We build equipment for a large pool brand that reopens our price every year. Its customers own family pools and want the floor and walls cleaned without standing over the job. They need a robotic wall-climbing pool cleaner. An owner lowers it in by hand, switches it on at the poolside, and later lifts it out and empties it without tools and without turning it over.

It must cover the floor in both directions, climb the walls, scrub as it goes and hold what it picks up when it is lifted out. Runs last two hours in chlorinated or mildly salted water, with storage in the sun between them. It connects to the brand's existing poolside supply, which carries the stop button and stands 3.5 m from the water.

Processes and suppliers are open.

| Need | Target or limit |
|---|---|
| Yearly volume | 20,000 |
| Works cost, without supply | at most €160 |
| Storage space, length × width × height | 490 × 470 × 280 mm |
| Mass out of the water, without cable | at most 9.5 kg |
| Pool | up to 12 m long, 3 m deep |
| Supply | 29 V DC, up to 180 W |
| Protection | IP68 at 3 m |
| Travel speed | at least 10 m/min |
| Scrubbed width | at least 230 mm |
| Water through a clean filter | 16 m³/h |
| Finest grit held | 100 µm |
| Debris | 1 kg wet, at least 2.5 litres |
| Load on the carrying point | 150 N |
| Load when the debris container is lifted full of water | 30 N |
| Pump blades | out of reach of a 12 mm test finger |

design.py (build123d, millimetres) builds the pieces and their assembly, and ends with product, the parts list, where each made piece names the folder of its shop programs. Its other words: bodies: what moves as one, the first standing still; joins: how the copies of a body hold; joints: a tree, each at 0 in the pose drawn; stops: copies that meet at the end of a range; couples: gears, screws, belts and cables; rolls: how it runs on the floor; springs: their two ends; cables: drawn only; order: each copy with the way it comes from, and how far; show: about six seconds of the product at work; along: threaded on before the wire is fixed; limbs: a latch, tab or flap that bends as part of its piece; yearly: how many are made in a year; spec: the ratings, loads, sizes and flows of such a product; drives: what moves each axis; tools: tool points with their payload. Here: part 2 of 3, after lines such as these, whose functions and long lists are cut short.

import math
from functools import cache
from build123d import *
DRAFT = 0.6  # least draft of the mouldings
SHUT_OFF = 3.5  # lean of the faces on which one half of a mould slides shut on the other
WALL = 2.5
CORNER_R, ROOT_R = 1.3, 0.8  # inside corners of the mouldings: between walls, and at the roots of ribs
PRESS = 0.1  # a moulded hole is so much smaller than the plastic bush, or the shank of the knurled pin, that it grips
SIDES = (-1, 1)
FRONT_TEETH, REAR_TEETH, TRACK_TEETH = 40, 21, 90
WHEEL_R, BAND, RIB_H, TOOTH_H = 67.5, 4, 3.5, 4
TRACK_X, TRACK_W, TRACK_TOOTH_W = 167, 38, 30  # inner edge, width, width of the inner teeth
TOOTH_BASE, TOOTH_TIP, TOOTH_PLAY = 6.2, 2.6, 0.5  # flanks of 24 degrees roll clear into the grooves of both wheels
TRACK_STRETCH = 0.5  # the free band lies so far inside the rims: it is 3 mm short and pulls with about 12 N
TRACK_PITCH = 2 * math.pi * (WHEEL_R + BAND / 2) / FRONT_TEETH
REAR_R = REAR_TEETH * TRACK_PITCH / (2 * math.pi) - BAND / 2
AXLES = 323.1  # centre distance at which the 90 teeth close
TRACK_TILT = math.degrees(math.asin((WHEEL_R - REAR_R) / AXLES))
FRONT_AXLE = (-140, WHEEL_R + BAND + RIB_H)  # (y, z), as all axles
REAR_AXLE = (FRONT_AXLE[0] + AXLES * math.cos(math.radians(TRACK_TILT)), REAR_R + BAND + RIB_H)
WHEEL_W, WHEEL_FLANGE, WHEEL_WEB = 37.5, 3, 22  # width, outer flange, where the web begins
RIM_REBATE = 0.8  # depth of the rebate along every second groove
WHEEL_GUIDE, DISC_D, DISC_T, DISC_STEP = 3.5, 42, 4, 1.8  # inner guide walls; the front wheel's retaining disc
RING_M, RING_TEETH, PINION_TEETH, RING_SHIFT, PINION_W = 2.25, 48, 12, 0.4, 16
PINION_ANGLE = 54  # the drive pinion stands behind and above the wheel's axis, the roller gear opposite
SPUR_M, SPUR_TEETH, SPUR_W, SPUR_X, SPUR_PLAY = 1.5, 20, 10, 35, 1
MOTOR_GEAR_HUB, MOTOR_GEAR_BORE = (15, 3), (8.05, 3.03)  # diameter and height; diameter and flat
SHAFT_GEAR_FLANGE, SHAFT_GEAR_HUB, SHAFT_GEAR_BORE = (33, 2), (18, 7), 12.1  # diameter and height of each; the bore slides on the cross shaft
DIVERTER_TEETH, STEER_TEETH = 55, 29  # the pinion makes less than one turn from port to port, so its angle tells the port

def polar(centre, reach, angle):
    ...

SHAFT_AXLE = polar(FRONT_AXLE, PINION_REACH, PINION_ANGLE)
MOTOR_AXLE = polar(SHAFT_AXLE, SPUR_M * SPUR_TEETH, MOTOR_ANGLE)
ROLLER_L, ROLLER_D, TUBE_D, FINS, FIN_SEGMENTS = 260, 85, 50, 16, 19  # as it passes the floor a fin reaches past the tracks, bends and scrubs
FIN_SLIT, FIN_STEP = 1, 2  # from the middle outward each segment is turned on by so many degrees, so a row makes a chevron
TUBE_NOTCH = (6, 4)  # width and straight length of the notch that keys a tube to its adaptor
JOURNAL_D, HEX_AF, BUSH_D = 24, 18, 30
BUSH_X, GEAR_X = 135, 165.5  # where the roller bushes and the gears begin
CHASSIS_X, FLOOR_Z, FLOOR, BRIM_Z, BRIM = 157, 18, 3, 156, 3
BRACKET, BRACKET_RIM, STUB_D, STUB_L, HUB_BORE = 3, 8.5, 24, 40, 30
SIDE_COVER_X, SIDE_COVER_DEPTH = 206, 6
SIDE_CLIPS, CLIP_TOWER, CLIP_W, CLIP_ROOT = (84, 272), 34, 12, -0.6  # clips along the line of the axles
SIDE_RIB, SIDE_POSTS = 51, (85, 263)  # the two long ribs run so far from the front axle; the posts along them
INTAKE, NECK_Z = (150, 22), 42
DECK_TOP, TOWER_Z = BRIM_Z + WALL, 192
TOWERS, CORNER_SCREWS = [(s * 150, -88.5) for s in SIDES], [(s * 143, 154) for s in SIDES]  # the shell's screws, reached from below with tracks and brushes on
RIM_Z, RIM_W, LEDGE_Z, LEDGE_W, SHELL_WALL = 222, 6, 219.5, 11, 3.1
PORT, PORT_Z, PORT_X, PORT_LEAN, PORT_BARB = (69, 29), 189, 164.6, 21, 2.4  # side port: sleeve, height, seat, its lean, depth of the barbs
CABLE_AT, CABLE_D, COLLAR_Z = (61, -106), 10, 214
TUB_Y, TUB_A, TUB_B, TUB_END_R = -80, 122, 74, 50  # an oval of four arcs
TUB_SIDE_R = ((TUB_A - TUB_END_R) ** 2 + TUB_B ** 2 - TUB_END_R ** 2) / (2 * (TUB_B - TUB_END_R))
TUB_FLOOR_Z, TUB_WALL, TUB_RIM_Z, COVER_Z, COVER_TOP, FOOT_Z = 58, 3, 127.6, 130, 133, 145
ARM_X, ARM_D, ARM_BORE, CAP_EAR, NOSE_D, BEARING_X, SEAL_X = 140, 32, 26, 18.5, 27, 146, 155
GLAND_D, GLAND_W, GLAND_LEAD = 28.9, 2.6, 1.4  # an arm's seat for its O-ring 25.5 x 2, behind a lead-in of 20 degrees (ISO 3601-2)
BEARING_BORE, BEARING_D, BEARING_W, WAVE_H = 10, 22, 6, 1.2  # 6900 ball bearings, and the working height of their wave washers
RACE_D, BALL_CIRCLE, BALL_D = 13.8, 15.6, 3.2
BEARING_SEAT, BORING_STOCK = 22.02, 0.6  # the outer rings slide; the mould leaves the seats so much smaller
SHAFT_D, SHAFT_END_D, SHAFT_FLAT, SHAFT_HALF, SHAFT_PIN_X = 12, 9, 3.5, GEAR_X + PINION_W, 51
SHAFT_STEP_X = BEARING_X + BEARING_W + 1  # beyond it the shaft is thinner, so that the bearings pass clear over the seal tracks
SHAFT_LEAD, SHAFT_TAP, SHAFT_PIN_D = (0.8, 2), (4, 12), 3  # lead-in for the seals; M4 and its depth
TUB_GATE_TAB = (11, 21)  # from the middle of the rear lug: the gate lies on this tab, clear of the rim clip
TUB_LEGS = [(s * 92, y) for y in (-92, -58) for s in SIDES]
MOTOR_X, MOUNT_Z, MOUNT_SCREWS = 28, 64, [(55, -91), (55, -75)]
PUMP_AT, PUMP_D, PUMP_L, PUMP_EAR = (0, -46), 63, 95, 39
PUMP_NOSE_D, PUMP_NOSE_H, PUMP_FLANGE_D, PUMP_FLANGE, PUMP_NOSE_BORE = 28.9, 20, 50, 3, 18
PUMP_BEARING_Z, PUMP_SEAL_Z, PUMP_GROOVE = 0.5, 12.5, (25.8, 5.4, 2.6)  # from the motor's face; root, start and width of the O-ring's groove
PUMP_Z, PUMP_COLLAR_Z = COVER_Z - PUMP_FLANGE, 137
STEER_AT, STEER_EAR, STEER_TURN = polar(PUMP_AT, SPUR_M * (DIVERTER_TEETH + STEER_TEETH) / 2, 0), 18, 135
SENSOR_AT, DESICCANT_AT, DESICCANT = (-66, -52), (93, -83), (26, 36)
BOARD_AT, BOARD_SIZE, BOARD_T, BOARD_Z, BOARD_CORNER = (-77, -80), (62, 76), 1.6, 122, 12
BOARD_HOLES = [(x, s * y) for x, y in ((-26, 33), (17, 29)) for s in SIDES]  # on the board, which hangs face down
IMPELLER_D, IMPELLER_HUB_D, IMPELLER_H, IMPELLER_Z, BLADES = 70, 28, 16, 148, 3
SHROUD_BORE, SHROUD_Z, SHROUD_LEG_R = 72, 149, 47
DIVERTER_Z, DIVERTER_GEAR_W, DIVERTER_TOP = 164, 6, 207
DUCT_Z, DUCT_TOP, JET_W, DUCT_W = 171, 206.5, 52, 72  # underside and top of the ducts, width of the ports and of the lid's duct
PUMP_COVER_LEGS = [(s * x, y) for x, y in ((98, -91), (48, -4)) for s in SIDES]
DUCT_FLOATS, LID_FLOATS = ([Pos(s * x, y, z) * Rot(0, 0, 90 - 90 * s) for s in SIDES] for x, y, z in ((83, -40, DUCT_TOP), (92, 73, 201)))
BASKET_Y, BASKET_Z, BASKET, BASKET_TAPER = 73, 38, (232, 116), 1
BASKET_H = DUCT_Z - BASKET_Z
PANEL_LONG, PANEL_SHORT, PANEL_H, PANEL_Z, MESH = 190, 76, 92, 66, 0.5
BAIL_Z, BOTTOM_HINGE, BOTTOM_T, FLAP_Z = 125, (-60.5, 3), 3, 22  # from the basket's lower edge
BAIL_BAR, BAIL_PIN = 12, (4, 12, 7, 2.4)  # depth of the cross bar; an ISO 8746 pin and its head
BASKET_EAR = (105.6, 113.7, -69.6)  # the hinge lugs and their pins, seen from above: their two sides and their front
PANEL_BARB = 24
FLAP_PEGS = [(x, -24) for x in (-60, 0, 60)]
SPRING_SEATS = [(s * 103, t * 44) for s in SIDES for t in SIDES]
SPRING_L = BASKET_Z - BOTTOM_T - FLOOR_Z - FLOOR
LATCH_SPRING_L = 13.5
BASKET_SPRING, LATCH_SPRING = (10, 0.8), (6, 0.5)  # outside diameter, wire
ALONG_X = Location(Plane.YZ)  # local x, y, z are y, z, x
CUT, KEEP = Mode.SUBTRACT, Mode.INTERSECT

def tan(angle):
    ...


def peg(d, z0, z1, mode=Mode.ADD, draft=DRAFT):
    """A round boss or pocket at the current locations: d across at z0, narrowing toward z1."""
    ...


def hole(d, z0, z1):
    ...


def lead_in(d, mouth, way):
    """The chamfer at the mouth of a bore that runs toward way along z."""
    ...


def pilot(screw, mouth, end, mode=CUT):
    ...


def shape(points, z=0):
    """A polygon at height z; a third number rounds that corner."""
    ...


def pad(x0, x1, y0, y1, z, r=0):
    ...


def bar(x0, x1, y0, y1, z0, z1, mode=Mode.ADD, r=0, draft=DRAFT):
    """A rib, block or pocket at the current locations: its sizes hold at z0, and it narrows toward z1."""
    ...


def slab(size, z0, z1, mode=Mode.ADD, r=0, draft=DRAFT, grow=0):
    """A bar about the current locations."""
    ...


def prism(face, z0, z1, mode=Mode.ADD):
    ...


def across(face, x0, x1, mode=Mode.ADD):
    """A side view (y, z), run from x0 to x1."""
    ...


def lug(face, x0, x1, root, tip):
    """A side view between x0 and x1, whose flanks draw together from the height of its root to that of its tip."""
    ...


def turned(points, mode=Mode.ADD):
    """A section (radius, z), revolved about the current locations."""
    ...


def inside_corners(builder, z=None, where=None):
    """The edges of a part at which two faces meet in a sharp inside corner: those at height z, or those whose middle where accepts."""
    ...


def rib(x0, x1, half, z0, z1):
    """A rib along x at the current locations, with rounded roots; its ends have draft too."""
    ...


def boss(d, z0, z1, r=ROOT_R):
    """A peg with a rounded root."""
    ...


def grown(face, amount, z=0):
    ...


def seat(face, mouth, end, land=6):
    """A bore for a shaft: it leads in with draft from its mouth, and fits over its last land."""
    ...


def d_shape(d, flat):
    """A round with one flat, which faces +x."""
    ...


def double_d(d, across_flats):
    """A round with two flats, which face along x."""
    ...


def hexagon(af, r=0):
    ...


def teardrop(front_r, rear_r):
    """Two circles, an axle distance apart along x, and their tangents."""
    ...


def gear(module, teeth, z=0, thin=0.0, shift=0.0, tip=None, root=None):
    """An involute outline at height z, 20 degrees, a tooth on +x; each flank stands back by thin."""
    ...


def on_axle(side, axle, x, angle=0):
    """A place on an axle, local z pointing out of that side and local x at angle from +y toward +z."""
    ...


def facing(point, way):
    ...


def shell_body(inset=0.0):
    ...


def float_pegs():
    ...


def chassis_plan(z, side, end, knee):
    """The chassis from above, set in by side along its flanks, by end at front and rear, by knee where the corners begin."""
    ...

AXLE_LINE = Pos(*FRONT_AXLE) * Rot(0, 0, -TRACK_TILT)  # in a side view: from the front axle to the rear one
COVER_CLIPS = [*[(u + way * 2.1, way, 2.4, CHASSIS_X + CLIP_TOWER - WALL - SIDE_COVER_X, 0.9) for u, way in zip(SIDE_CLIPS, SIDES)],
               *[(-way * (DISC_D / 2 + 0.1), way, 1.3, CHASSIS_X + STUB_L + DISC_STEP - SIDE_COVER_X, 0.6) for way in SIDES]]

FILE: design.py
def make_side_cover():
    """A ribbed pan. It stands on the bracket and on the front wheel's disc, and is clipped to both."""
    skin, edge = SIDE_COVER_DEPTH - WALL, lambda grow, z: Pos(0, 0, z) * teardrop(WHEEL_R + grow, REAR_R + grow)
    reach = CHASSIS_X + BRACKET - SIDE_COVER_X
    with BuildPart() as cover:
        loft([edge(1, 0), edge(1, 1.5), edge(-4, SIDE_COVER_DEPTH)], ruled=True)
        loft([edge(-1.6, 0), edge(-5.2, skin)], ruled=True, mode=CUT)
        fillet(inside_corners(cover, skin), CORNER_R)
        with Locations([Rot(0, 0, -s * TRACK_TILT) * Pos(0, s * SIDE_RIB) for s in SIDES]):  # ribs, posts, rings and clips
            rib(-32, SIDE_POSTS[0] - 1, 0.8, skin, 0)
            rib(SIDE_POSTS[1] + 1, AXLES + 20, 0.8, skin, 0)
            rib(*SIDE_POSTS, 0.9, skin, -8)
            with Locations([(u, 0) for u in SIDE_POSTS]):
                boss(9.5, skin, reach)
                peg(6, reach, skin, CUT)
        for start, end in ((-58, -26), (26, SIDE_CLIPS[0] - 6), (SIDE_CLIPS[0] + 6, SIDE_CLIPS[1] - 6), (SIDE_CLIPS[1] + 6, AXLES - 7)):
            rib(start, end, 0.8, skin, 0)
        for u, d, face_x in ((0, 24, CHASSIS_X + STUB_L + DISC_T), (AXLES, 16, GEAR_X + PINION_W + WALL + 0.7)):  # under a push the rear ring meets the wheel's hub first
            with Locations((u, 0)):
                boss(d, skin, face_x - SIDE_COVER_X)
                peg(d - 3.6, face_x - SIDE_COVER_X, skin, CUT)
        for u, way, thick, catch, barb in COVER_CLIPS:  # the 55 degree back of a barb lets go under a firm pull
            tip, crest = catch - 1.5 * thick, catch - barb * tan(35)
            with Locations(Location((u, 0), -90 * way)):
                lug(shape([(-thick - (skin - tip) * tan(DRAFT), skin), (barb + 0.1, skin), (barb, CLIP_ROOT), (0, CLIP_ROOT), (0, catch), (barb, crest), (barb, crest - 0.3),
                           (barb - thick / 1.6, tip), (-thick, tip)]), -CLIP_W / 2, CLIP_W / 2, skin, tip)
    return cover.part


def track_spot(run):
    """The place on the track's pitch line, run along it from the front wheel's groove at PINION_ANGLE; local x points outward."""
    front, rear, top = WHEEL_R + BAND / 2, REAR_R + BAND / 2, 90 - 2 * TRACK_TILT
    straight = AXLES * math.cos(math.radians(TRACK_TILT))
    run = (run - math.radians(top - PINION_ANGLE) * front) % (TRACK_TEETH * TRACK_PITCH)
    for centre, r, start, end in ((FRONT_AXLE, front, top, 270), (REAR_AXLE, rear, 270, 360 + top)):
        arc = math.radians(end - start) * r
        if run < arc + straight or centre is REAR_AXLE:
            angle = start + math.degrees(min(run, arc) / r)
            return Location(polar(polar(centre, r, angle), max(run - arc, 0), angle + 90), angle)
        run -= arc + straight


REAR_PHASE = min((track_spot(k * TRACK_PITCH) for k in range(TRACK_TEETH)), key=lambda spot: -spot.position.X).orientation.Z


def track_tooth(play=0.0, depth=TOOTH_H):
    """An inner tooth, or with play its groove, in a side view, with x outward from the band's inner face."""
    base, tip, out = TOOTH_BASE / 2 + play, TOOTH_TIP / 2 + play, 0.5
    base += out * (base - tip) / depth
    return shape([(out, -base), (out, base), (-depth, tip), (-depth, -tip)])


def make_track():
    # x and y are the robot's y and z. It is moulded in the shape in which it runs, not as a round loop
    band = lambda out: AXLE_LINE * teardrop(WHEEL_R - TRACK_STRETCH + out, REAR_R - TRACK_STRETCH + out)
    with BuildPart() as track:
        prism(band(BAND), -TRACK_W / 2, TRACK_W / 2)
        chamfer(track.edges().filter_by(Plane.XY), 1)
        prism(band(0), -TRACK_W / 2, TRACK_W / 2, CUT)
        with Locations([track_spot(k * TRACK_PITCH) * Pos(-BAND / 2 - TRACK_STRETCH, 0) for k in range(TRACK_TEETH)]):
            prism(track_tooth(), -TRACK_TOOTH_W / 2, TRACK_TOOTH_W / 2)
        with Locations([track_spot(k * TRACK_PITCH) * Pos(BAND / 2, 0) * Rot(0, 90, 0) for k in range(0, TRACK_TEETH, 2)]):
            slab((TRACK_W - 1.5, 7), -0.6 - TRACK_STRETCH, RIB_H, draft=30)
    return track.part


def rim_grooves(radius, teeth, outward):
    """Every second groove of a wheel: those that open outward end at an inner wall, the others at an outer one.
    The edges of the first have a shallow rebate that widens outward, along which the mould's halves shut."""
    wall, mouth = (WHEEL_GUIDE, WHEEL_W) if outward else (WHEEL_W - WHEEL_FLANGE, 0)

    def section(z):
        back, lean = (abs(z - wall) * tan(angle) for angle in (DRAFT, SHUT_OFF))
        play, depth, rebate = TOOTH_PLAY + back, TOOTH_H + TRACK_STRETCH + 0.3 + back, RIM_REBATE + back
        if not outward:
            return Pos(radius, 0, z) * track_tooth(play, depth)
        edge = TOOTH_BASE / 2 + TOOTH_PLAY + lean
        half = [(0.5 + lean, edge), (-rebate, edge), (-rebate, TOOTH_BASE / 2 + play - rebate * (TOOTH_BASE - TOOTH_TIP) / 2 / depth), (-depth, TOOTH_TIP / 2 + play)]
        return Pos(radius, 0, z) * shape([*half, *[(x, -y) for x, y in reversed(half)]])

    groove = Solid.make_loft([section(z).outer_wire() for z in (wall, mouth)], True)
    return [Rot(0, 0, 360 * k / teeth) * groove for k in range(outward, teeth, 2)]


def track_rim(radius, teeth):
    """The toothed rim of a wheel; a groove lies on +x. The walls at the ends of the grooves guide the track both ways."""
    body = WHEEL_W - WHEEL_FLANGE
    turned([(0, 0), (radius - body * tan(DRAFT), 0), (radius, body), (radius, WHEEL_W), (0, WHEEL_W)])
    for outward in (False, True):
        add(rim_grooves(radius, teeth, outward), mode=CUT)


def make_front_wheel():
    inner, hub0, hub1 = WHEEL_R - TOOTH_H - 3.5, CHASSIS_X + BRACKET + WALL + 0.3 - TRACK_X, CHASSIS_X + STUB_L - 0.3 - TRACK_X
    ring = lambda z, thin: gear(RING_M, RING_TEETH, z, thin, RING_SHIFT, tip=57.3, root=52.6)
    with BuildPart() as wheel:
        track_rim(WHEEL_R, FRONT_TEETH)
        loft([ring(0, -0.08 - WHEEL_WEB * tan(DRAFT)), ring(WHEEL_WEB, -0.08)], ruled=True, mode=CUT)
        peg(2 * inner, WHEEL_W, WHEEL_WEB + 3, CUT)
        with BuildSketch(Plane.XY.offset(WHEEL_WEB)):  # four windows between the spokes
            with PolarLocations(50, 4):
                Ellipse(25, 21)
            Circle(51, mode=KEEP)
        extrude(amount=3, mode=CUT)
        with PolarLocations(58.8, RING_TEETH, 180 / RING_TEETH):  # each ring tooth is cored at its root
            peg(3.4, 0, WHEEL_WEB + 0.5, CUT)
        with PolarLocations(0, 4, 45):
            for v in (-9, 0, 9):
                bar(15, inner - 0.2, v - 0.9, v + 0.9, WHEEL_WEB + 3, WHEEL_WEB + 6)
        peg(HUB_BORE + 6.4, WHEEL_WEB + 1, hub0)
        peg(HUB_BORE + 6.2, WHEEL_WEB + 1, hub1)
        peg(HUB_BORE + 0.3, hub0, hub1, CUT)
        lead_in(HUB_BORE + 0.3, hub0, 1)
    return wheel.part


def make_wheel_bush():
    length = STUB_L - BRACKET
    with BuildPart() as bush:
        peg(HUB_BORE, WALL, length)
        peg(HUB_BORE + 8, 0, WALL, draft=0)
        peg(STUB_D + 0.25, 0, length, CUT)
        lead_in(STUB_D + 0.25, 0, 1)
        with PolarLocations(STUB_D / 2, 2):
            slab((3, 3.9), length, 0)
    return bush.part


def make_wheel_disc():
    with BuildPart() as disc:
        peg(DISC_D, DISC_STEP, DISC_T, draft=0)
        chamfer(disc.edges().group_by(Axis.Z)[-1], 1)
        peg(DISC_D - 5, 0, DISC_STEP, draft=0)
        with PolarLocations(STUB_D / 2 - 1.1, 2):
            slab((1.2, 3.8), 0, -WALL, draft=0)
        hole(5.2, 0, DISC_T)
    return disc.part


def make_rear_wheel():
    inner, hub0 = REAR_R - TOOTH_H - 3.3, GEAR_X - TRACK_X
    web = hub0 + PINION_W
    with BuildPart() as wheel:
        track_rim(REAR_R, REAR_TEETH)
        peg(2 * inner - 0.4, 0, web, CUT)
        peg(2 * inner + 0.4, WHEEL_W, web + WALL, CUT)
        peg(HEX_AF + 8.5, web, hub0)
        with PolarLocations(0, 6):
            bar(HEX_AF / 2 + 2, inner, -0.9, 0.9, web, 3)
        fillet(inside_corners(wheel, where=lambda p: math.hypot(p.X, p.Y) < inner + 1 and p.Z > 4), CORNER_R)
        hex_socket(hub0)
    return wheel.part


def hex_spigot(z, play=0.0, mode=Mode.ADD):
    """The hexagon that keys a roller to a wheel or gear; it flares at its root."""
    loft([Pos(0, 0, z + up) * hexagon(HEX_AF + play + flare - 2 * up * tan(DRAFT), CORNER_R) for up, flare in ((0, 1.2), (0.8, 0), (PINION_W, 0))], ruled=True, mode=mode)


def hex_socket(z):
    hex_spigot(z, 0.1, CUT)
    hole(4.6, z, z + PINION_W + WALL)


def pinion_teeth():
    length = PINION_W + WALL
    loft([gear(RING_M, PINION_TEETH, z, 0.08 + z * tan(DRAFT), RING_SHIFT, tip=16.2, root=11.6) for z in (0, length)], ruled=True)


def make_drive_pinion():
    with BuildPart() as pinion:
        pinion_teeth()
        seat(double_d(SHAFT_END_D + 0.1, 2 * SHAFT_FLAT + 0.06), 0, PINION_W, PINION_W / 2)
        hole(4.5, 0, PINION_W + WALL)
        with BuildPart(mode=CUT):  # cored between hub and teeth, but for four ribs
            peg(19.6, PINION_W + WALL, WALL)
            peg(14.2, WALL, PINION_W + WALL, CUT)
            with PolarLocations(0, 2, 45, 180):
                slab((22, 2.2), WALL, PINION_W + WALL, CUT)
    return pinion.part


def make_roller_gear():
    with BuildPart() as wheel:
        pinion_teeth()
        hex_socket(0)  # its corners lie under teeth
    return wheel.part


def make_roller_tube():
    with BuildPart() as tube:
        Cylinder(TUBE_D / 2, ROLLER_L)
        Cylinder(TUBE_D / 2 - WALL, ROLLER_L, mode=CUT)
        with BuildSketch(Plane.YZ):
            with Locations([(0, s * ROLLER_L / 2) for s in SIDES]):
                SlotCenterToCenter(2 * TUBE_NOTCH[1], TUBE_NOTCH[0], rotation=90)
        extrude(amount=TUBE_D, mode=CUT)
    return tube.part


def fin_place(k):
    """The middle of a row's segment k."""
    off = k - (FIN_SEGMENTS - 1) / 2
    return Pos(0, 0, off * (ROLLER_L + FIN_SLIT) / FIN_SEGMENTS) * Rot(0, 0, FIN_STEP * ((FIN_SEGMENTS - 1) / 4 - abs(off)))


def make_roller_sleeve():
    length, base = (ROLLER_L + FIN_SLIT) / FIN_SEGMENTS - FIN_SLIT, TUBE_D / 2 + 2
    with BuildSketch() as section:
        Circle(base)
        with PolarLocations(0, FINS):
            Polygon((base - 1, -1.1), (ROLLER_D / 2, -0.7), (ROLLER_D / 2, 0.7), (base - 1, 1.1), align=None)
    with BuildPart() as sleeve:
        with Locations([fin_place(k) for k in range(FIN_SEGMENTS)]):
            prism(section.face(), -length / 2, length / 2)
        Cylinder(base - 0.3, ROLLER_L - length)  # the floor of the slits
        Cylinder(TUBE_D / 2 - 0.5, ROLLER_L + 2, mode=CUT)  # stretched over the tube
    return sleeve.part


def make_roller_adaptor():  # z = 0 on the tube's end
    shoulder, hexagon_z, bore = BUSH_X - 0.3 - ROLLER_L / 2, GEAR_X - ROLLER_L / 2, TUBE_D / 2 - WALL
    with BuildPart() as adaptor:
        with BuildSketch():  # a flange on spokes: its six windows reach the tube's bore, so the roller floods and drains at once
            Circle(TUBE_D / 2 + 2)
            Circle(bore, mode=CUT)
            with PolarLocations(0, 3, 0, 180):
                Rectangle(TUBE_D, 3.5)
        extrude(amount=3)
        peg(JOURNAL_D + 4, 1.5, shoulder, draft=0)  # thrust collar
        peg(JOURNAL_D + 0.3, 1.5, -20, draft=1)
        with PolarLocations(0, 6):  # ribs that grip the tube
            bar(JOURNAL_D / 2 - 2, bore + 0.03, -1.2, 1.2, 0, -3, draft=0)
            bar(JOURNAL_D / 2 - 2, bore + 0.03, -1.2, 1.2, -3, -19)
        fillet(inside_corners(adaptor, where=lambda p: -18 < p.Z < -1), ROOT_R)
        bar(bore - 1, TUBE_D / 2 - 0.7, 0.1 - TUBE_NOTCH[0] / 2, TUBE_NOTCH[0] / 2 - 0.1, 1.5, -TUBE_NOTCH[1])  # key
        peg(JOURNAL_D, shoulder, hexagon_z)
        hex_spigot(hexagon_z)
        peg(HEX_AF + 0.5, -20, hexagon_z - 3, CUT, 1)  # the hexagon stands on the journal's wall
        fillet(inside_corners(adaptor, hexagon_z - 3), CORNER_R)
        with PolarLocations(6.2, 6):
            peg(3, hexagon_z + PINION_W, hexagon_z + 1, CUT)
        pilot(4.2, hexagon_z + PINION_W, hexagon_z - 3)
    return adaptor.part


def make_roller_bush():
    length = GEAR_X - 0.5 - BUSH_X
    with BuildPart() as bush:
        peg(BUSH_D - 0.8, WALL, length)
        with PolarLocations(BUSH_D / 2 - 0.82, 12):
            slab((2, 2.2), WALL, length - 2)
        peg(BUSH_D + 6, 0, WALL, draft=0)
        peg(JOURNAL_D + 0.35, 0, length, CUT)
        lead_in(JOURNAL_D + 0.35, 0, 1)
    return bush.part



def oval(grow, z=0):
    """The motor tub's outline, grown by grow."""
    a, b = TUB_A - TUB_END_R, TUB_SIDE_R - TUB_B
    x, y = polar((a, 0), TUB_END_R + grow, math.degrees(math.atan2(b, a)))
    arcs = [((x, -y), (TUB_A + grow, 0), (x, y)), ((x, y), (0, TUB_B + grow), (-x, y))]
    return Pos(0, TUB_Y, z) * Face(Wire([Edge.make_three_point_arc(*[(s * u, s * v, 0) for u, v in arc]) for s in SIDES for arc in arcs]))


def on_tub_side(x, way, out=0.0):
    """A place on the tub's front (way -1) or rear (way 1) wall, local x pointing outward."""
    angle = way * math.degrees(math.acos(x / TUB_SIDE_R))
    return Location(polar((0, TUB_Y - way * (TUB_SIDE_R - TUB_B)), TUB_SIDE_R + out, angle), angle)


TUB_SCREWS = [on_tub_side(s * x, way, 8.2) for x, way in ((52, -1), (81, 1)) for s in SIDES]
RIM_CLIPS = [on_tub_side(0, -1), on_tub_side(0, 1), Location((TUB_A, TUB_Y), 0), Location((-TUB_A, TUB_Y), 180)]
SHROUD_LEGS = [polar(PUMP_AT, SHROUD_LEG_R, a) for a in range(45, 360, 90)]
PUMP_SCREWS = [polar(PUMP_AT, PUMP_EAR, a) for a in (0, 180)]
GEARMOTOR_SCREWS = [polar(MOTOR_AXLE, 14, a) for a in range(45, 360, 90)]
STEER_SCREWS = [polar(STEER_AT, STEER_EAR, STEER_TURN + a) for a in (0, 180)]
BOARD_SCREWS = [(BOARD_AT[0] - x, BOARD_AT[1] + y) for x, y in BOARD_HOLES]


@cache
def tub_body(part=0.0):
    """The outside of the motor tub at 0, its inside at 1; the sloping front clears the roller."""
    wall, parting = TUB_WALL * part, SHAFT_AXLE[1]
    rows = [(-0.9 - 3.2 * part, TUB_FLOOR_Z + wall), (-0.25 - wall, TUB_RIM_Z + 1)] if part else [(-0.9, TUB_FLOOR_Z), (0, parting), (-0.25, TUB_RIM_Z)]
    with BuildPart() as body:
        loft([oval(*row) for row in rows], ruled=True)
        slope = Plane((0, -158, 102), z_dir=(0, tan(37), 1)).offset(wall)
        split(bisect_by=slope)
        fillet([edge for face in body.faces() if face.normal_at().Z < -0.5 for edge in face.edges()], TUB_WALL / 2)
        with Locations(PUMP_AT):
            peg(PUMP_D + 9 - 2 * wall, TUB_FLOOR_Z + wall, PUMP_Z - PUMP_L - 5 + wall)
        fillet(body.edges().group_by(Axis.Z)[0], TUB_WALL * 1.5 - wall)
        fillet(inside_corners(body), CORNER_R)
    return body.part


def arm_bores(mode):
    with Locations([on_axle(s, SHAFT_AXLE, ARM_X, 90) for s in SIDES]):
        peg(ARM_BORE, 0, -68, mode)
        knee, mouth = GLAND_D / 2, GLAND_D / 2 + GLAND_LEAD * tan(20)
        turned([(0, 0), (mouth, 0), (knee, -GLAND_LEAD, 1), (knee, -GLAND_LEAD - GLAND_W), (0, -GLAND_LEAD - GLAND_W)], mode)
        with PolarLocations(CAP_EAR, 2):
            pilot(3.5, 0, -12, mode)


def make_motor_tub():
    parting = SHAFT_AXLE[1]
    with BuildPart() as tub:
        add(tub_body())
        with Locations(RIM_CLIPS):
            bar(-2.5, 6.5, -12, 12, parting, 122)
        with Locations(TUB_SCREWS):
            bar(-10, 0, -1.4, 1.4, parting, 123.5)
        fillet(inside_corners(tub), ROOT_R)
        with Locations([on_axle(s, SHAFT_AXLE, ARM_X) for s in SIDES]):
            peg(ARM_D, 0, -70)
            peg(ARM_D + 3, 0, -GLAND_LEAD - GLAND_W - WALL, draft=0)
        for side in SIDES:
            for way in SIDES:
                bar(side * (ARM_X - 12), side * (ARM_X + 1), SHAFT_AXLE[0] - 3.9, SHAFT_AXLE[0] + 3.9, parting, parting + way * (CAP_EAR + 3.8))
            bar(side * ARM_X, side * (ARM_X + 5), -150, -90, 70, 140, CUT, draft=0)
        with Locations(TUB_SCREWS):
            peg(9, parting, COVER_Z)
            pilot(4.2, COVER_Z, parting)
        with Locations(RIM_CLIPS):
            bar(0.3, 4, -9.6, 9.6, parting, 122 - WALL, CUT, ROOT_R)
        with Locations(RIM_CLIPS[1]):
            bar(-2.5, 6.5, *TUB_GATE_TAB, parting, parting + TUB_WALL)
        with Locations(TUB_LEGS):
            peg(10.8, TUB_FLOOR_Z + 1, FLOOR_Z + FLOOR)
            pilot(4.2, FLOOR_Z + FLOOR, FLOOR_Z + 14.5)
        add(tub_body(1), mode=CUT)
        with Locations(MOUNT_SCREWS):
            peg(8, TUB_FLOOR_Z + 1, MOUNT_Z)
            peg(8, TUB_FLOOR_Z + 1, MOUNT_Z - 13.5)
            pilot(3.5, MOUNT_Z, MOUNT_Z - 11)
        fillet(inside_corners(tub, TUB_FLOOR_Z), TUB_WALL / 2)
        bar(MOTOR_X + 2, MOTOR_X + 4.4, -96, -72, TUB_FLOOR_Z + 1, MOUNT_Z)
        fillet(inside_corners(tub, TUB_FLOOR_Z + TUB_WALL), ROOT_R)
        with Locations(DESICCANT_AT):
            slab(DESICCANT, TUB_FLOOR_Z + 1, TUB_FLOOR_Z + 19, r=6, grow=2.2)
            slab(DESICCANT, TUB_FLOOR_Z + 19, TUB_FLOOR_Z + TUB_WALL, CUT, 4, grow=0.3)
        fillet(inside_corners(tub, TUB_FLOOR_Z + TUB_WALL, lambda p: abs(p.X - DESICCANT_AT[0]) < DESICCANT[0] / 2 + 1 and abs(p.Y - DESICCANT_AT[1]) < DESICCANT[1] / 2 + 1), CORNER_R)
        with Locations(TUB_LEGS):
            peg(6, TUB_FLOOR_Z + TUB_WALL, FLOOR_Z + 17, CUT)
        arm_bores(CUT)
        with Locations(SENSOR_AT):
            hole(12.3, TUB_FLOOR_Z, TUB_FLOOR_Z + TUB_WALL)
    return tub.part


def make_tub_cover():
    rib_top, (rib_x, rib_y) = FOOT_Z - 1, SHROUD_LEGS[3]
    tower = lambda af, start, end, mode: add(Solid.make_loft([(Pos(*CABLE_AT, z) * hexagon(af + 2 * (end - z) * tan(DRAFT), ROOT_R)).outer_wire() for z in (start, end)], True), mode=mode)
    with BuildPart() as cover:
        prism(oval(2.7), COVER_Z, COVER_TOP)
        tower(31, COVER_TOP, BRIM_Z, Mode.ADD)  # lifts the socket through the deck and holds its nut
        fillet(inside_corners(cover), 0.6)
        for outer, inner in ((2.7, 0.15), (-3.65, -5.85)):  # the walls of the O-ring's groove
            with BuildPart():
                loft([oval(outer, COVER_Z), oval(outer - 0.07, 124.5)], ruled=True)
                loft([oval(inner, COVER_Z), oval(inner + 0.07, 124.5)], ruled=True, mode=CUT)
        fillet(inside_corners(cover, COVER_Z), ROOT_R / 2)
        with Locations(TUB_SCREWS):
            bar(-10, 5.5, -5.5, 5.5, COVER_Z, COVER_TOP, r=5, draft=0)
            hole(4.6, COVER_Z, COVER_TOP)
        with Locations(RIM_CLIPS):
            bar(0, 4, -10, 10, COVER_Z, COVER_TOP + 0.9, draft=0)
        with Locations(PUMP_COVER_LEGS[2:]):
            bar(-6, 6, -10, 5.5, COVER_Z, COVER_TOP, r=4, draft=0)
        for x, front, rear in ((0, -144, -16), *[(s * rib_x, -142, rib_y) for s in SIDES], *[(s * 78.5, -130, -30) for s in SIDES]):  # ribs against 3 m of water
            with Locations(Location((x, 0), 90)):
                rib(front, rear, 1.1, COVER_TOP, rib_top)
        with Locations(Location((0, rib_y), 0), Location((0, rib_y), 180)):
            rib(rib_x, TUB_A - 10, 1.1, COVER_TOP, rib_top)
        with Locations(PUMP_AT):
            with PolarLocations(0, 4, 45):
                rib(13, SHROUD_LEG_R - 3, 1.1, COVER_TOP, rib_top)
        for places, top in ((SHROUD_LEGS, FOOT_Z), ([*PUMP_COVER_LEGS, (-rib_x, -118)], BRIM_Z)):  # the deck lies on the tall ones
            with Locations(places):
                boss(9, COVER_TOP, top)
                pilot(4.2, top, COVER_TOP)
        with Locations(DESICCANT_AT):  # keeps the bag in its pocket
            slab((3, 14), COVER_Z, TUB_FLOOR_Z + TUB_WALL + 11.3)
        with Locations(PUMP_AT):
            boss(PUMP_NOSE_D + 8, COVER_TOP, PUMP_COLLAR_Z)
            peg(PUMP_NOSE_D + 5, IMPELLER_Z, PUMP_COLLAR_Z, CUT)  # water reaches the pump's nose all round
            hole(PUMP_NOSE_D + 0.1, COVER_Z, PUMP_COLLAR_Z)
            peg(PUMP_NOSE_D + 1.1, COVER_Z, COVER_Z + 1.4, CUT, 20)  # lead-in for its O-ring
        with Locations(STEER_AT):
            boss(22, COVER_TOP, COVER_TOP + 7.5)
            hole(7.1, COVER_Z, COVER_TOP)
            hole(16, COVER_TOP, COVER_TOP + 7.5)  # seat of the DIN 3760 seal 6 x 16 x 7
            lead_in(16, COVER_TOP + 7.5, -1)
        with Locations(PUMP_SCREWS):
            peg(8, COVER_Z, PUMP_Z)
        for places, face_z in ((PUMP_SCREWS, PUMP_Z), (STEER_SCREWS, COVER_Z)):
            with Locations(places):
                boss(7.6, COVER_TOP, face_z + 13.5)
                pilot(3.5, face_z, face_z + 11)
        with Locations(BOARD_SCREWS):
            boss(6.4, COVER_Z, BOARD_Z)
            pilot(2.9, BOARD_Z, BOARD_Z + 8.7)
        tower(25.3, COVER_Z, BRIM_Z - 3, CUT)
        with Locations(CABLE_AT):
            hole(20.3, BRIM_Z - 3, BRIM_Z)
    return cover.part


def make_pump_nose():
    """Lies on the pump motor's face with heat paste and stands in the pump's inflow, which cools the motor. The motor's screws clamp it under the cover."""
    root, groove_z, groove_w = PUMP_GROOVE
    with BuildPart() as nose:
        peg(PUMP_FLANGE_D, 0, PUMP_FLANGE, draft=0)
        peg(PUMP_NOSE_D, 0, PUMP_NOSE_H, draft=0)
        chamfer(nose.edges().group_by(Axis.Z)[-1], 0.5)
        turned([(root / 2, groove_z), (PUMP_NOSE_D, groove_z), (PUMP_NOSE_D, groove_z + groove_w), (root / 2, groove_z + groove_w)], CUT)
        hole(PUMP_NOSE_BORE, 0, PUMP_NOSE_H)
        hole(BEARING_SEAT, 0, PUMP_BEARING_Z + BEARING_W + WAVE_H)  # seat of the 6900 bearing
        lead_in(BEARING_SEAT, 0, 1)
        hole(22, PUMP_SEAL_Z, PUMP_NOSE_H)  # seat of the DIN 3760 seal 8 x 22 x 7
        lead_in(22, PUMP_NOSE_H, -1)
    return nose.part


def make_rim_clip():
    """x points away from the tub, y up from the tub's parting line."""
    top = COVER_TOP + 0.9 - SHAFT_AXLE[1]
    side_view = shape([(0.6, -2.8), (10.6, -4, 3), (10.6, top + 4, 3), (-3.6, top + 2.3), (-3.6, top + 0.8), (-1.6, top - 0.8), (-0.05, top - 0.8), (-0.05, top),
                       (6.7, top), (6.7, 0), (3.8, 0), (3.8, 0.55), (2.8, 0.55), (0.6, -0.8)])
    with BuildPart() as clip:
        extrude(side_view, amount=9, both=True, taper=DRAFT)
    return clip.part


def make_arm_cap(stock=0.0):
    bearing, seal = BEARING_X - ARM_X, SEAL_X - ARM_X
    with BuildPart() as cap:
        with BuildSketch():
            Circle(ARM_D / 2 + 1.5)
            SlotCenterToCenter(2 * CAP_EAR, 8.4)
        extrude(amount=3)
        peg(ARM_BORE - 0.15, 0, -8)
        peg(GLAND_D - 0.4, 0, -GLAND_LEAD)  # pushes the O-ring past the arm's lead-in
        peg(NOSE_D + 0.2, 3, seal + 8)
        peg(22.6, -8, bearing - 1, CUT, 1)
        peg(BEARING_SEAT - stock, bearing - 1, bearing + BEARING_W + WAVE_H, CUT, 1 if stock else 0)  # seat of the 6900 bearing; the wave washers take up 1 mm in the tub's length
        hole(17, bearing, seal)
        hole(22, seal, seal + 8)  # seat of the DIN 3760 seal 9 x 22 x 7
        lead_in(22, seal + 8, -1)
        with PolarLocations(CAP_EAR, 2):
            hole(3.9, 0, 3)
    return cap.part


def make_cross_shaft():
    """Along z; its flats and its cross hole face along x. The seal tracks are hard-chromed."""
    body, journal, end, (lead_r, lead_z), (tap, depth) = SHAFT_D / 2, BEARING_BORE / 2, SHAFT_END_D / 2, SHAFT_LEAD, SHAFT_TAP
    with BuildPart() as shaft:
        half = [(body, BEARING_X - 0.3), (body - 0.3, BEARING_X), (journal, BEARING_X), (journal, SHAFT_STEP_X - 1), (end, SHAFT_STEP_X),
                (end, SHAFT_HALF - lead_z), (end - lead_r, SHAFT_HALF), (0, SHAFT_HALF)]
        turned([*half, *[(r, -z) for r, z in reversed(half)]])
        for side in SIDES:
            for way in SIDES:  # each flat runs out in a 45 degree ramp
                flat = [(SHAFT_FLAT, SHAFT_HALF), (SHAFT_FLAT, GEAR_X), (SHAFT_FLAT + 2, GEAR_X - 2), (SHAFT_FLAT + 2, SHAFT_HALF)]
                add(Solid.extrude(Plane.XZ.offset(end) * shape([(way * x, side * z) for x, z in flat]), (0, SHAFT_END_D, 0)), mode=CUT)
            turned([(r, side * (SHAFT_HALF - deep)) for r, deep in ((0, 0), (tap / 2, 0), (tap / 2, depth), (1.65, depth), (1.65, depth + 3), (0, depth + 3.6))], CUT)
        with Locations(facing((0, 0, SHAFT_PIN_X), (1, 0, 0))):
            hole(SHAFT_PIN_D, -SHAFT_D, SHAFT_D)
    return shaft.part

def make_motor_gear():
    """Sintered steel, since all the drive passes the flat of the gearmotor's shaft."""
    with BuildPart() as wheel:
        prism(gear(SPUR_M, SPUR_TEETH, thin=0.06), 0, SPUR_W)
        peg(MOTOR_GEAR_HUB[0], SPUR_W, SPUR_W + MOTOR_GEAR_HUB[1], draft=0)
        fillet(inside_corners(wheel, SPUR_W), ROOT_R)
        prism(d_shape(*MOTOR_GEAR_BORE), 0, SPUR_W + MOTOR_GEAR_HUB[1], CUT)
    return wheel.part


def make_shaft_gear():
    """Sintered and hardened; its teeth need no draft, so they bear across their whole width."""
    flange = SPUR_W + SPUR_PLAY
    hub = flange + SHAFT_GEAR_FLANGE[1]
    with BuildPart() as wheel:
        prism(gear(SPUR_M, SPUR_TEETH, thin=0.06), 0, flange)
        peg(SHAFT_GEAR_FLANGE[0], flange, hub, draft=0)  # keeps the motor gear on its shaft
        peg(SHAFT_GEAR_HUB[0], hub, hub + SHAFT_GEAR_HUB[1], draft=0)
        fillet(inside_corners(wheel, hub), ROOT_R)
        hole(SHAFT_GEAR_BORE, 0, hub + SHAFT_GEAR_HUB[1])
        with Locations(facing((0, 0, SHAFT_PIN_X - SPUR_X), (1, 0, 0))):
            hole(SHAFT_PIN_D, -SHAFT_GEAR_HUB[0], SHAFT_GEAR_HUB[0])
    return wheel.part


def mount_face(z):
    """x of the motor mount's drafted face, where the screws bear."""
    return MOTOR_X + 3.2 - (z - MOUNT_Z) * tan(DRAFT)


def make_motor_mount():
    """Its eye rides on the cross shaft, so the gears keep their distance under load."""
    (y, z), (eye_y, eye_z) = MOTOR_AXLE, SHAFT_AXLE
    plate = shape([(-68, MOUNT_Z), (-68, MOUNT_Z + 8), (y + 12, z + 18.5, 6), (eye_y + 5, eye_z + 11, 8), (eye_y - 11, eye_z + 11, 10), (eye_y - 11, eye_z - 7, 8), (y - 18, z - 10, 6), (y - 5, MOUNT_Z)])
    with BuildPart() as mount:
        lug(plate, MOTOR_X - 1, mount_face(MOUNT_Z), MOUNT_Z, eye_z + 12)
        split(bisect_by=Plane.YZ.offset(MOTOR_X))
        with Locations(on_axle(1, SHAFT_AXLE, MOTOR_X)):
            peg(19, 0, -5.5)
            hole(14 - PRESS, -5.5, 3.5)  # for the flanged bush 12 x 14
        bar(MOTOR_X, 60, -99, -68, MOUNT_Z, MOUNT_Z + 3, draft=0)
        add(Solid.extrude(Plane.XZ.offset(70.5) * shape([(MOTOR_X + 2, MOUNT_Z + 2), (48, MOUNT_Z + 2), (MOTOR_X + 2, MOUNT_Z + 11)]), (0, -2, 0)))
        with Locations(on_axle(1, MOTOR_AXLE, MOTOR_X)):
            hole(22.1, 0, 3.5)  # the gearmotor's 22 mm pilot and four M3 on 28 mm
            with PolarLocations(14, 4, 45):
                hole(3.3, 0, 3.5)
        with Locations(MOUNT_SCREWS):
            hole(3.9, MOUNT_Z, MOUNT_Z + 3)
    return mount.part


BLADE_SWEEP, BLADE_EDGE, HUB_DRAFT = 105, 0.9, 1.5
BLADE_ROOT, BLADE_TIP = (1.2, 31, 62, 2.2), (5, 26, 43, 1.3)  # height of the leading edge, pitch there and at the trailing edge, greatest thickness


def blade_z(r, along, face):
    """Height of a blade's lower (-1), middle (0) or upper (1) face at radius r; along runs from 0 at the leading edge to 1 at the trailing edge."""
    out = (2 * r - IMPELLER_HUB_D) / (IMPELLER_D - IMPELLER_HUB_D)
    lead, first, last, thick = (root + (tip - root) * out for root, tip in zip(BLADE_ROOT, BLADE_TIP))
    middle = lead + (first + (last - first) * along / 2) * along * BLADE_SWEEP / 360
    thickness = BLADE_EDGE + (thick - BLADE_EDGE) * 4 * along * (1 - along)
    return middle + face * thickness / 2


def blade(r0, r1, more=0, under=0):
    """A cambered left-hand blade; or the room so deep under its middle, whose rim and ends lean out downward."""
    sections, flare, face = [], under * tan(SHUT_OFF), 0 if under else 1
    for k in range(7):
        angle = (BLADE_SWEEP + 2 * more) * (k / 6 - 0.5)
        along, back = 0.5 - angle / BLADE_SWEEP, flare * (1 - k / 3)
        low = [(r, -back, blade_z(r, along, -face) - under) for r in (r0, r1 + flare)]
        high = [(r, 0, blade_z(r, along, face)) for r in (r1, r0)]
        sections.append(Rot(0, 0, angle) * Wire.make_polygon(low + high))
    return Solid.make_loft(sections)


def make_impeller():
    hub = IMPELLER_HUB_D / 2
    with BuildPart() as impeller:
        peg(IMPELLER_HUB_D, 0, IMPELLER_H, draft=HUB_DRAFT)
        with BuildPart(mode=CUT) as core:  # the hub is hollow round the shaft's boss
            peg(IMPELLER_HUB_D - 6, 0, IMPELLER_H - WALL, draft=HUB_DRAFT)
            peg(14, IMPELLER_H, 0, CUT, HUB_DRAFT)
            fillet(core.edges().group_by(Axis.Z)[-1], CORNER_R)
        with BuildPart(mode=CUT):  # under each blade the hub's draft runs the other way
            with PolarLocations(0, BLADES):
                add(blade(hub - 2, hub + 2, -0.5, 20))
            peg(IMPELLER_HUB_D - 1, IMPELLER_H, -20, CUT, HUB_DRAFT)
        with PolarLocations(0, BLADES):
            add(blade(hub - 2, IMPELLER_D / 2))
        seat(d_shape(8.04, 3.02), 0, 13)
        hole(4.4, 0, IMPELLER_H)
    return impeller.part


def make_shroud():
    top, bore = DIVERTER_Z - 0.3 - FOOT_Z, SHROUD_BORE / 2
    low = SHROUD_Z - FOOT_Z
    with BuildPart() as shroud:
        turned([(bore + 2.5, low), (bore + 3.6, low), (bore + 3.4, top), (bore, top), (bore + 0.15, low + 3)])
        with Locations([Location(polar((0, 0), bore + 2.4, a), a) for a in range(9, 360, 18) if a % 90 != 45]):  # a comb keeps fingers and leaves out of the inlet
            slab((2.2, 2), low + 2, -7)
        with PolarLocations(SHROUD_LEG_R, 4, 45):
            bar(-8.5, -4, -1.6, 1.6, low, top - 2)
            peg(13.4, low, top - 1)
            peg(13.4, low, 0)
            peg(8.9, top, WALL, CUT)
            hole(4.6, 0, WALL)
    return shroud.part


@cache
def diverter_body(inset=0.0):
    radius, height = SHROUD_BORE / 2 + WALL - inset, DIVERTER_TOP - DIVERTER_Z - inset
    with BuildPart() as body:
        peg(2 * radius, -bool(inset), height)
        across(shape([(45, -2), (45, height + 1), (-radius - 1, height + 1, 32 - inset), (-radius - 1, -2)]), -45, 45, KEEP)
    return body.part


def jet_window(mode):
    with Locations(Plane.XZ.location * Pos(0, (DUCT_Z + DUCT_TOP) / 2 - DIVERTER_Z)):
        with GridLocations(JET_W / 5, 0, 5, 1):  # five slots between guide bars
            slab((JET_W / 5 - 1.4, DUCT_TOP - DUCT_Z - 2 * WALL), -42, -22, mode, 2)


def make_diverter():
    """An elbow with its mouth toward +y, on a ring gear. Turned by 45 degrees, it shares the jet between top outlet and side port, which holds the robot down while it turns."""
    height = DIVERTER_TOP - DIVERTER_Z
    with BuildPart() as diverter:
        prism(gear(SPUR_M, DIVERTER_TEETH, thin=0.1), 0, DIVERTER_GEAR_W)
        add(diverter_body())
        fillet(inside_corners(diverter, DIVERTER_GEAR_W), ROOT_R / 2)
        peg(12, height - 1, height + 0.7, draft=0)
        peg(8, height, height + 4, draft=0)
        add(diverter_body(WALL), mode=CUT)
        fillet(inside_corners(diverter, where=lambda p: DIVERTER_GEAR_W < p.Z < height - 1), CORNER_R)
        hole(4, height - WALL, height + 2)
        jet_window(CUT)
        bar(22, 34, -0.6, 0.6, height, height - 0.5, CUT)  # timing mark: it points at the pinion's
    return diverter.part


def make_steering_pinion():
    with BuildPart() as pinion:
        prism(gear(SPUR_M, STEER_TEETH, thin=0.1), 0, DIVERTER_GEAR_W)
        peg(33, 0, DIVERTER_GEAR_W - WALL, CUT)
        peg(11.5, DIVERTER_GEAR_W - 1, -9)
        seat(d_shape(5.92, 2.46), -9, DIVERTER_GEAR_W - WALL)
        bar(-19, -8, -0.6, 0.6, DIVERTER_GEAR_W, DIVERTER_GEAR_W - 0.5, CUT)  # timing mark
    return pinion.part


PUMP_ARM_X, MOUTH_Y = 132, BASKET_Y - BASKET[1] / 2 - 2 - PUMP_AT[1]


def pump_ducts(inset, past=0):
    """The ducts to the right, to the left and to the rear, about the pump's axis; each widens toward its mouth."""
    def cut(along, width, rise):
        low, high, half = DUCT_Z + inset - rise * bool(inset), DUCT_TOP - inset + rise * bool(inset), width / 2 + WALL - inset
        return Wire.make_polygon([(along, -half - 0.4, low), (along, half + 0.4, low), (along, half, high), (along, -half, high)])
    side = Solid.make_loft([cut(20, JET_W - 2, -1.2), cut(PUMP_ARM_X + past, PORT[0] + 1, 0)], True)
    rear = Solid.make_loft([cut(20, JET_W - 4, -0.5), cut(MOUTH_Y + past, DUCT_W - 6, 0)], True)
    return [side, side.rotate(Axis.Z, 180), rear.rotate(Axis.Z, 90)]


def make_pump_cover():
    chamber, roof = SHROUD_BORE + 2 * WALL + 1, DIVERTER_TOP + 1
    legs = [(x - PUMP_AT[0], y - PUMP_AT[1]) for x, y in PUMP_COVER_LEGS]
    with BuildPart() as cover:
        peg(chamber + 2 * WALL, DUCT_Z, roof + WALL)
        add(pump_ducts(0))
        across(shape([(MOUTH_Y, DUCT_Z + 0.5), (MOUTH_Y + 5, DUCT_Z + 0.5), (MOUTH_Y + 5, DUCT_TOP + 1), (MOUTH_Y - 15.5, DUCT_TOP + 1)]), -45, 45, CUT)
        for x, y in legs:
            bar(x - 7, x + 7, y + math.copysign(7, y), math.copysign(27, y), DUCT_Z, DUCT_Z + WALL, r=4, draft=0)
        add(pump_ducts(WALL, 1), mode=CUT)
        peg(chamber, DUCT_Z, roof, CUT)
        hole(8.3, roof, roof + WALL)
        with Locations(legs):
            peg(13.6, DUCT_Z, DECK_TOP)
            peg(9.2, DUCT_Z + WALL, DECK_TOP + WALL, CUT)
            hole(4.6, DECK_TOP, DECK_TOP + WALL)
        with Locations([Pos(*PUMP_AT).inverse() * place for place in DUCT_FLOATS]):
            float_pegs()
    return cover.part


def make_deck():
    """Closes the chassis round basket and shroud, so that the pump draws through the filter."""
    well = lambda grow, z: pad(-BASKET[0] / 2 - grow, BASKET[0] / 2 + grow, BASKET_Y - BASKET[1] / 2 - grow, BASKET_Y + BASKET[1] / 2 + grow, z, 7.5 + grow)
    inner, outer, front = BASKET_EAR
    with BuildPart() as deck:
        extrude(section(shell_body(SHELL_WALL + 0.5), Plane.XY.offset(DECK_TOP), mode=Mode.PRIVATE), amount=WALL, dir=(0, 0, -1))
        prism(grown(chassis_plan(0, 0, 0, 0), 1.5), BRIM_Z, DECK_TOP, KEEP)
        with Locations(CORNER_SCREWS):
            peg(10.6, BRIM_Z, DECK_TOP, draft=0)
            hole(4.6, BRIM_Z, DECK_TOP)
        loft([well(3.3, DECK_TOP), well(3.2, DECK_TOP + 7)], ruled=True)  # a rim with a lead-in for the basket
        loft([well(0.3, BRIM_Z), well(0.35, DECK_TOP), well(2, DECK_TOP + 7)], ruled=True, mode=CUT)
        for side, (x, y) in zip(SIDES, TOWERS):
            bar(side * (inner - 0.7), side * (outer + 0.7), BASKET_Y + front - 0.7, BASKET_Y - 40, DECK_TOP + 8, BRIM_Z, CUT)
            bar(side * (BASKET[0] / 2 - 1), side * (BASKET[0] / 2 + 5), BASKET_Y - 6, BASKET_Y + 6, DECK_TOP + 8, DECK_TOP, CUT)  # room for the head of the handle's pin
            bar(side * (CHASSIS_X - 2.6), side * (CHASSIS_X - 0.2), SHAFT_AXLE[0] - 14, SHAFT_AXLE[0] + 14, BRIM_Z, BRIM_Z - 7)  # closes the top of the chassis' slot
            bar(x - side * 7.7, x + side * 20, y - 7.7, y + 7.7, BRIM_Z, DECK_TOP, CUT, 7.6, 0)
        with Locations(PUMP_AT):
            hole(SHROUD_BORE + 7.7, BRIM_Z, DECK_TOP)
            with PolarLocations(SHROUD_LEG_R, 4, 45):
                hole(13.9, BRIM_Z, DECK_TOP)
                bar(-9, 0, -2.5, 2.5, BRIM_Z, DECK_TOP, CUT, draft=0)
        for places, d in (([STEER_AT], 12.3), ([CABLE_AT], 29), (PUMP_COVER_LEGS, 4.6)):
            with Locations(places):
                hole(d, BRIM_Z, DECK_TOP)
    return deck.part


def board_outline():
    x, y, c = BOARD_SIZE[0] / 2, BOARD_SIZE[1] / 2, BOARD_CORNER
    return [(-x, -y), (x - c, -y), (x, c - y), (x, y - c), (x - c, y), (-x, y)]


def make_board():
    with BuildPart() as board:
        prism(shape(board_outline()), 0, BOARD_T)
        with Locations(BOARD_HOLES):
            hole(3.2, 0, BOARD_T)
    return board.part



BASKET_FOOT = tuple(v - 2 * BASKET_H * tan(BASKET_TAPER) for v in BASKET)
BASKET_LUG_X, BARB_Z = BASKET_FOOT[0] / 2 - 3.5, 18


def panel_place(turn):
    """The middle of a window, on the inner face of the wall that looks toward turn; local z points out."""
    reach = BASKET_FOOT[turn % 180 == 90] / 2 + PANEL_Z * tan(BASKET_TAPER) - WALL
    return Rot(0, 0, turn) * Location(Plane((reach, 0, PANEL_Z), (0, 1, 0), (1, 0, -tan(BASKET_TAPER))))


def make_basket_frame():
    hinge_y, hinge_z = BOTTOM_HINGE
    with BuildPart() as frame:
        slab(BASKET, BASKET_H, 0, r=7.5, draft=BASKET_TAPER)
        for side in SIDES:  # ears fill the notches by which the hinge lugs pass the deck
            bar(side * BASKET_EAR[0], side * BASKET_EAR[1], BASKET_EAR[2], -50, BRIM_Z - BASKET_Z, DECK_TOP - BASKET_Z, draft=0)
        with BuildPart(mode=CUT):
            slab(BASKET, BASKET_H, 0, r=5, draft=BASKET_TAPER, grow=-WALL)
            with GridLocations(206, BASKET[1] - 8, 2, 2):  # rests of the handle
                slab((4, 14), 0, BAIL_Z - 2, CUT)
        for turn, width in ((0, PANEL_SHORT), (90, PANEL_LONG), (180, PANEL_SHORT), (270, PANEL_LONG)):
            with Locations(panel_place(turn)):
                slab((width, PANEL_H), 4, -0.5, CUT, 4.1, 1.6, grow=3 * tan(1.6))
        for side in SIDES:
            across(shape([(hinge_y - 4, 0, 2), (hinge_y + 9, 0), (hinge_y + 9, hinge_z + 6), (hinge_y - 4, hinge_z + 4, 3)]), side * BASKET_LUG_X, side * (BASKET_LUG_X + 2.6))
        wall = BASKET_FOOT[1] / 2 + BARB_Z * tan(BASKET_TAPER)
        across(shape([(wall - 1, BARB_Z - 5), (wall + 1.7, BARB_Z - 0.5), (wall + 1.7, BARB_Z), (wall - 1, BARB_Z)]), -7, 7)
        with Locations(ALONG_X * Pos(0, BAIL_Z)):
            hole(4.4, -BASKET[0], BASKET[0])
        with Locations(ALONG_X * Pos(*BOTTOM_HINGE)):
            hole(3.25, -BASKET[0], BASKET[0])
    return frame.part


def make_basket_bottom():
    hinge_y, hinge_z = BOTTOM_HINGE
    tab = BASKET_FOOT[1] / 2 + 0.6
    with BuildPart() as bottom:
        slab(BASKET_FOOT, -BOTTOM_T, 0, r=5, draft=0)  # the springs press it on the frame
        slab(INTAKE, -1, FLAP_Z, r=8.5, grow=6)
        slab(INTAKE, -BOTTOM_T, FLAP_Z, CUT, 6.3, grow=3.8)
        with Locations(FLAP_PEGS):
            peg(9, -1, FLAP_Z)
            peg(5.2, -BOTTOM_T, FLAP_Z - 2, CUT)
            hole(3, FLAP_Z - 2, FLAP_Z)
        with Locations(SPRING_SEATS):
            peg(8, -BOTTOM_T, -BOTTOM_T - 3, draft=25)
            peg(3, 0, -BOTTOM_T - 0.6, CUT)
        for side in SIDES:
            lug(shape([(hinge_y + 7, -BOTTOM_T), (hinge_y + 7, -0.2), (hinge_y + 4, -0.2), (hinge_y + 4, hinge_z + 4, 3.8), (hinge_y - 4, hinge_z + 3.4), (hinge_y - 9, hinge_z + 3.2), (hinge_y - 9, hinge_z - 1), (hinge_y - 2, -BOTTOM_T)]),
                side * (BASKET_LUG_X - 0.2), side * (BASKET_LUG_X - 4.3), -BOTTOM_T, hinge_z + 5)
        lug(shape([(tab - 2, -BOTTOM_T), (tab + 1.7, -BOTTOM_T), (tab + 1.35, BARB_Z + 9), (tab + 0.65, BARB_Z + 9), (tab + 0.15, BARB_Z + 5), (tab - 0.1, -0.2), (tab - 2, -0.2)]), -12, 12, -BOTTOM_T, BARB_Z + 10)
        bar(-7.5, 7.5, tab - 1, tab + 3, BARB_Z - 4, BARB_Z + 0.1, CUT, draft=0)
        with Locations(ALONG_X * Pos(*BOTTOM_HINGE)):
            hole(3 - PRESS, -BASKET[0], BASKET[0])
    return bottom.part


def make_inlet_flap():
    with BuildPart() as flap:
        bar(-INTAKE[0] / 2 - 7, INTAKE[0] / 2 + 7, -30, INTAKE[1] / 2 + 7, 0, 1.5, r=4, draft=0)
        with Locations(FLAP_PEGS):
            turned([(0, 0), (1.5, 0), (1.5, -2), (2.1, -2.6), (0.8, -6), (0, -6)])  # barbed studs
    return flap.part


def make_basket_handle():
    x, y = BASKET[0] / 2 - WALL - 0.8, BASKET[1] / 2 - WALL - 2
    with BuildPart() as bail:
        prism(shape([(x, 0), (x, y, 6), (-x, y, 6), (-x, 0), (7 - x, 0), (7 - x, y - BAIL_BAR, 4), (x - 7, y - BAIL_BAR, 4), (x - 7, 0)]), -2, 2)
        with Locations([on_axle(s, (0, 0), x) for s in SIDES]):
            turned([(0, 0.1), (2.5, 0.1), (4.5, -0.5), (4.5, -8.5), (2.5, -9), (0, -9)])
            hole(4 - PRESS, 1, -9)
    return bail.part


def panel(width):
    with BuildPart() as frame:
        slab((width, PANEL_H), -3, 0, r=7, draft=0, grow=4)
        slab((width, PANEL_H), 0, WALL + 0.1, r=4, draft=0, grow=-0.12)
        with PolarLocations(width / 2, 2):  # barbs; the panel is bowed to pass them
            add(Solid.extrude(Plane.XZ.offset(PANEL_BARB / 2) * shape([(x, WALL + z) for x, z in ((-1.8, 0.1), (0.55, 0.1), (0.55, 0.3), (-0.1, 1), (-1.8, 1))]), (0, PANEL_BARB, 0)))
        slab((width, PANEL_H), WALL + 0.1, 0, CUT, 2, 1, grow=-2)
        columns = round(width / 45)
        with GridLocations((width - 2) / columns, (PANEL_H - 2) / 2, columns, 2):
            slab(((width - 2) / columns - 3.5, (PANEL_H - 2) / 2 - 3.5), 0, -3, CUT, 2, 1)
        slab((width, PANEL_H), -3, MESH - 3, CUT, 4, 0, grow=2)
    return frame.part


def mesh(width):  # polyester, 70 microns; flat, where the finest panels are pleated
    with BuildPart() as cloth:
        slab((width, PANEL_H), -3, MESH - 3, r=4, draft=0, grow=2)
    return cloth.part


def make_long_panel():
    return panel(PANEL_LONG)


def make_short_panel():
    return panel(PANEL_SHORT)


def make_long_mesh():
    return mesh(PANEL_LONG)


def make_short_mesh():
    return mesh(PANEL_SHORT)


def coil(outer, wire, length):
    with BuildPart() as spring:
        peg(outer, 0, length, draft=0)
        hole(outer - 2 * wire, 0, length)
    return spring.part


def make_basket_spring():
    return coil(*BASKET_SPRING, SPRING_L)


def make_latch_spring():
    return coil(*LATCH_SPRING, LATCH_SPRING_L)


# ---------------------------------------------------------------- bought parts

def pan_screw(d, length, head_d, head_h, point):
    with BuildPart() as screw:
        turned([(0, -length), (d / 2 - point / 2, -length), (d / 2, point - length), (d / 2, 0), (head_d / 2, 0), (head_d / 2, 0.5 * head_h), (0.32 * head_d, head_h), (0, head_h)])
        with PolarLocations(0, 2, 0, 180):
            slab((0.5 * head_d, 0.22 * d), 0.4 * head_h, head_h, CUT, draft=0)
    return screw.part


def tapping_screw(d, length):
    return pan_screw(d, length, 1.9 * d, 0.83 * d, 0.8 * d)


def dowel(d, length):  # the knurl of a hinge pin, whose crests stand 0.1 proud, is drawn plain
    with BuildPart() as pin:
        peg(d, 0, length, draft=0)
        chamfer(pin.edges().filter_by(GeomType.CIRCLE), 0.1 * d)
    return pin.part


def spring_pin(d, length):
    """ISO 8752, as it sits in its hole; the slot faces +y."""
    wall = 0.2 * d
    with BuildPart() as pin:
        turned([(d / 2 - wall, 0), (d / 2 - wall / 2, 0), (d / 2, wall), (d / 2, length - wall), (d / 2 - wall / 2, length), (d / 2 - wall, length)])
        bar(-0.06 * d, 0.06 * d, 0, d, 0, length, CUT, draft=0)
    return pin.part


def grooved_pin(d, length, head_d, head_h):  # its three grooves are left out
    with BuildPart() as pin:
        turned([(0, -length), (0.38 * d, -length), (d / 2, 0.3 * d - length), (d / 2, 0), (head_d / 2, 0), (0.42 * head_d, head_h, head_h), (0, head_h)])
    return pin.part


def make_wave_washer():
    bore, outer, sheet = 17.8, 21.6, 0.3
    wave = lambda d: Edge.make_spline([(*polar((0, 0), d / 2, a), (WAVE_H - sheet) / 2 * (1 + math.cos(math.radians(3 * a)))) for a in range(0, 360, 10)], periodic=True)
    with BuildPart() as washer:
        extrude(Face.make_surface_from_curves(wave(bore), wave(outer)), amount=sheet, dir=(0, 0, 1))
    return washer.part


def ring(bore, outer, length):
    with BuildPart() as part:
        peg(outer, 0, length, draft=0)
        hole(bore, 0, length)
    return part.part


def make_eye_bush():
    with BuildPart() as bush:
        turned([(6.05, -8), (7, -8), (7, 0), (10, 0), (10, 1), (6.05, 1)])
    return bush.part


def inner_ring():
    with BuildPart() as part:
        add(ring(BEARING_BORE, RACE_D, BEARING_W))
        with Locations((0, 0, BEARING_W / 2)):
            Torus(BALL_CIRCLE / 2, BALL_D / 2 + 0.05, mode=CUT)
    return part.part


def outer_ring():  # with its shields, and its balls as one ring
    with BuildPart() as part:
        shield, race, outer, width = RACE_D / 2 + 0.05, BEARING_D / 2 - 1.8, BEARING_D / 2, BEARING_W
        turned([(shield, 0.3), (race, 0.3), (race, 0), (outer, 0), (outer, width), (race, width), (race, width - 0.3), (shield, width - 0.3)])
        with Locations((0, 0, width / 2)):
            Torus(BALL_CIRCLE / 2, BALL_D / 2)
    return part.part


def lip_seal(d, outer, w=7):
    """DIN 3760 type AS; its open side, toward +z, faces the water."""
    r, h = d / 2, (outer - d) / 2
    case = [(0.93, 0), (1, 0.1), (1, 0.9), (0.93, 1), (0.76, 1), (0.72, 0.95), (0.72, 0.28)]
    lips = [(0.3, 0.28), (0.25, 0.42), (0.38, 0.6), (0.36, 0.88), (0.3, 0.95), (0.23, 0.95), (0, 0.72), (0.2, 0.28), (0, 0.1), (0, 0.04), (0.22, 0)]
    with BuildPart() as seal:
        turned([(r + a * h, b * w) for a, b in case] + [(r + a * w, b * w) for a, b in lips])
    return seal.part


def o_ring(bore, cord):
    with BuildPart() as seal:
        Torus((bore + cord) / 2, cord / 2)
    return seal.part


def make_tub_o_ring():
    path = oval(-1.75).outer_wire()
    with BuildPart() as seal:
        sweep(Face(Wire.make_circle(1.5, Plane(path @ 0, z_dir=path % 0))), path)
    return seal.part


def thin_nut(d, af, height):
    with BuildPart() as nut:
        prism(hexagon(af), 0, height)
        hole(d, 0, height)
    return nut.part
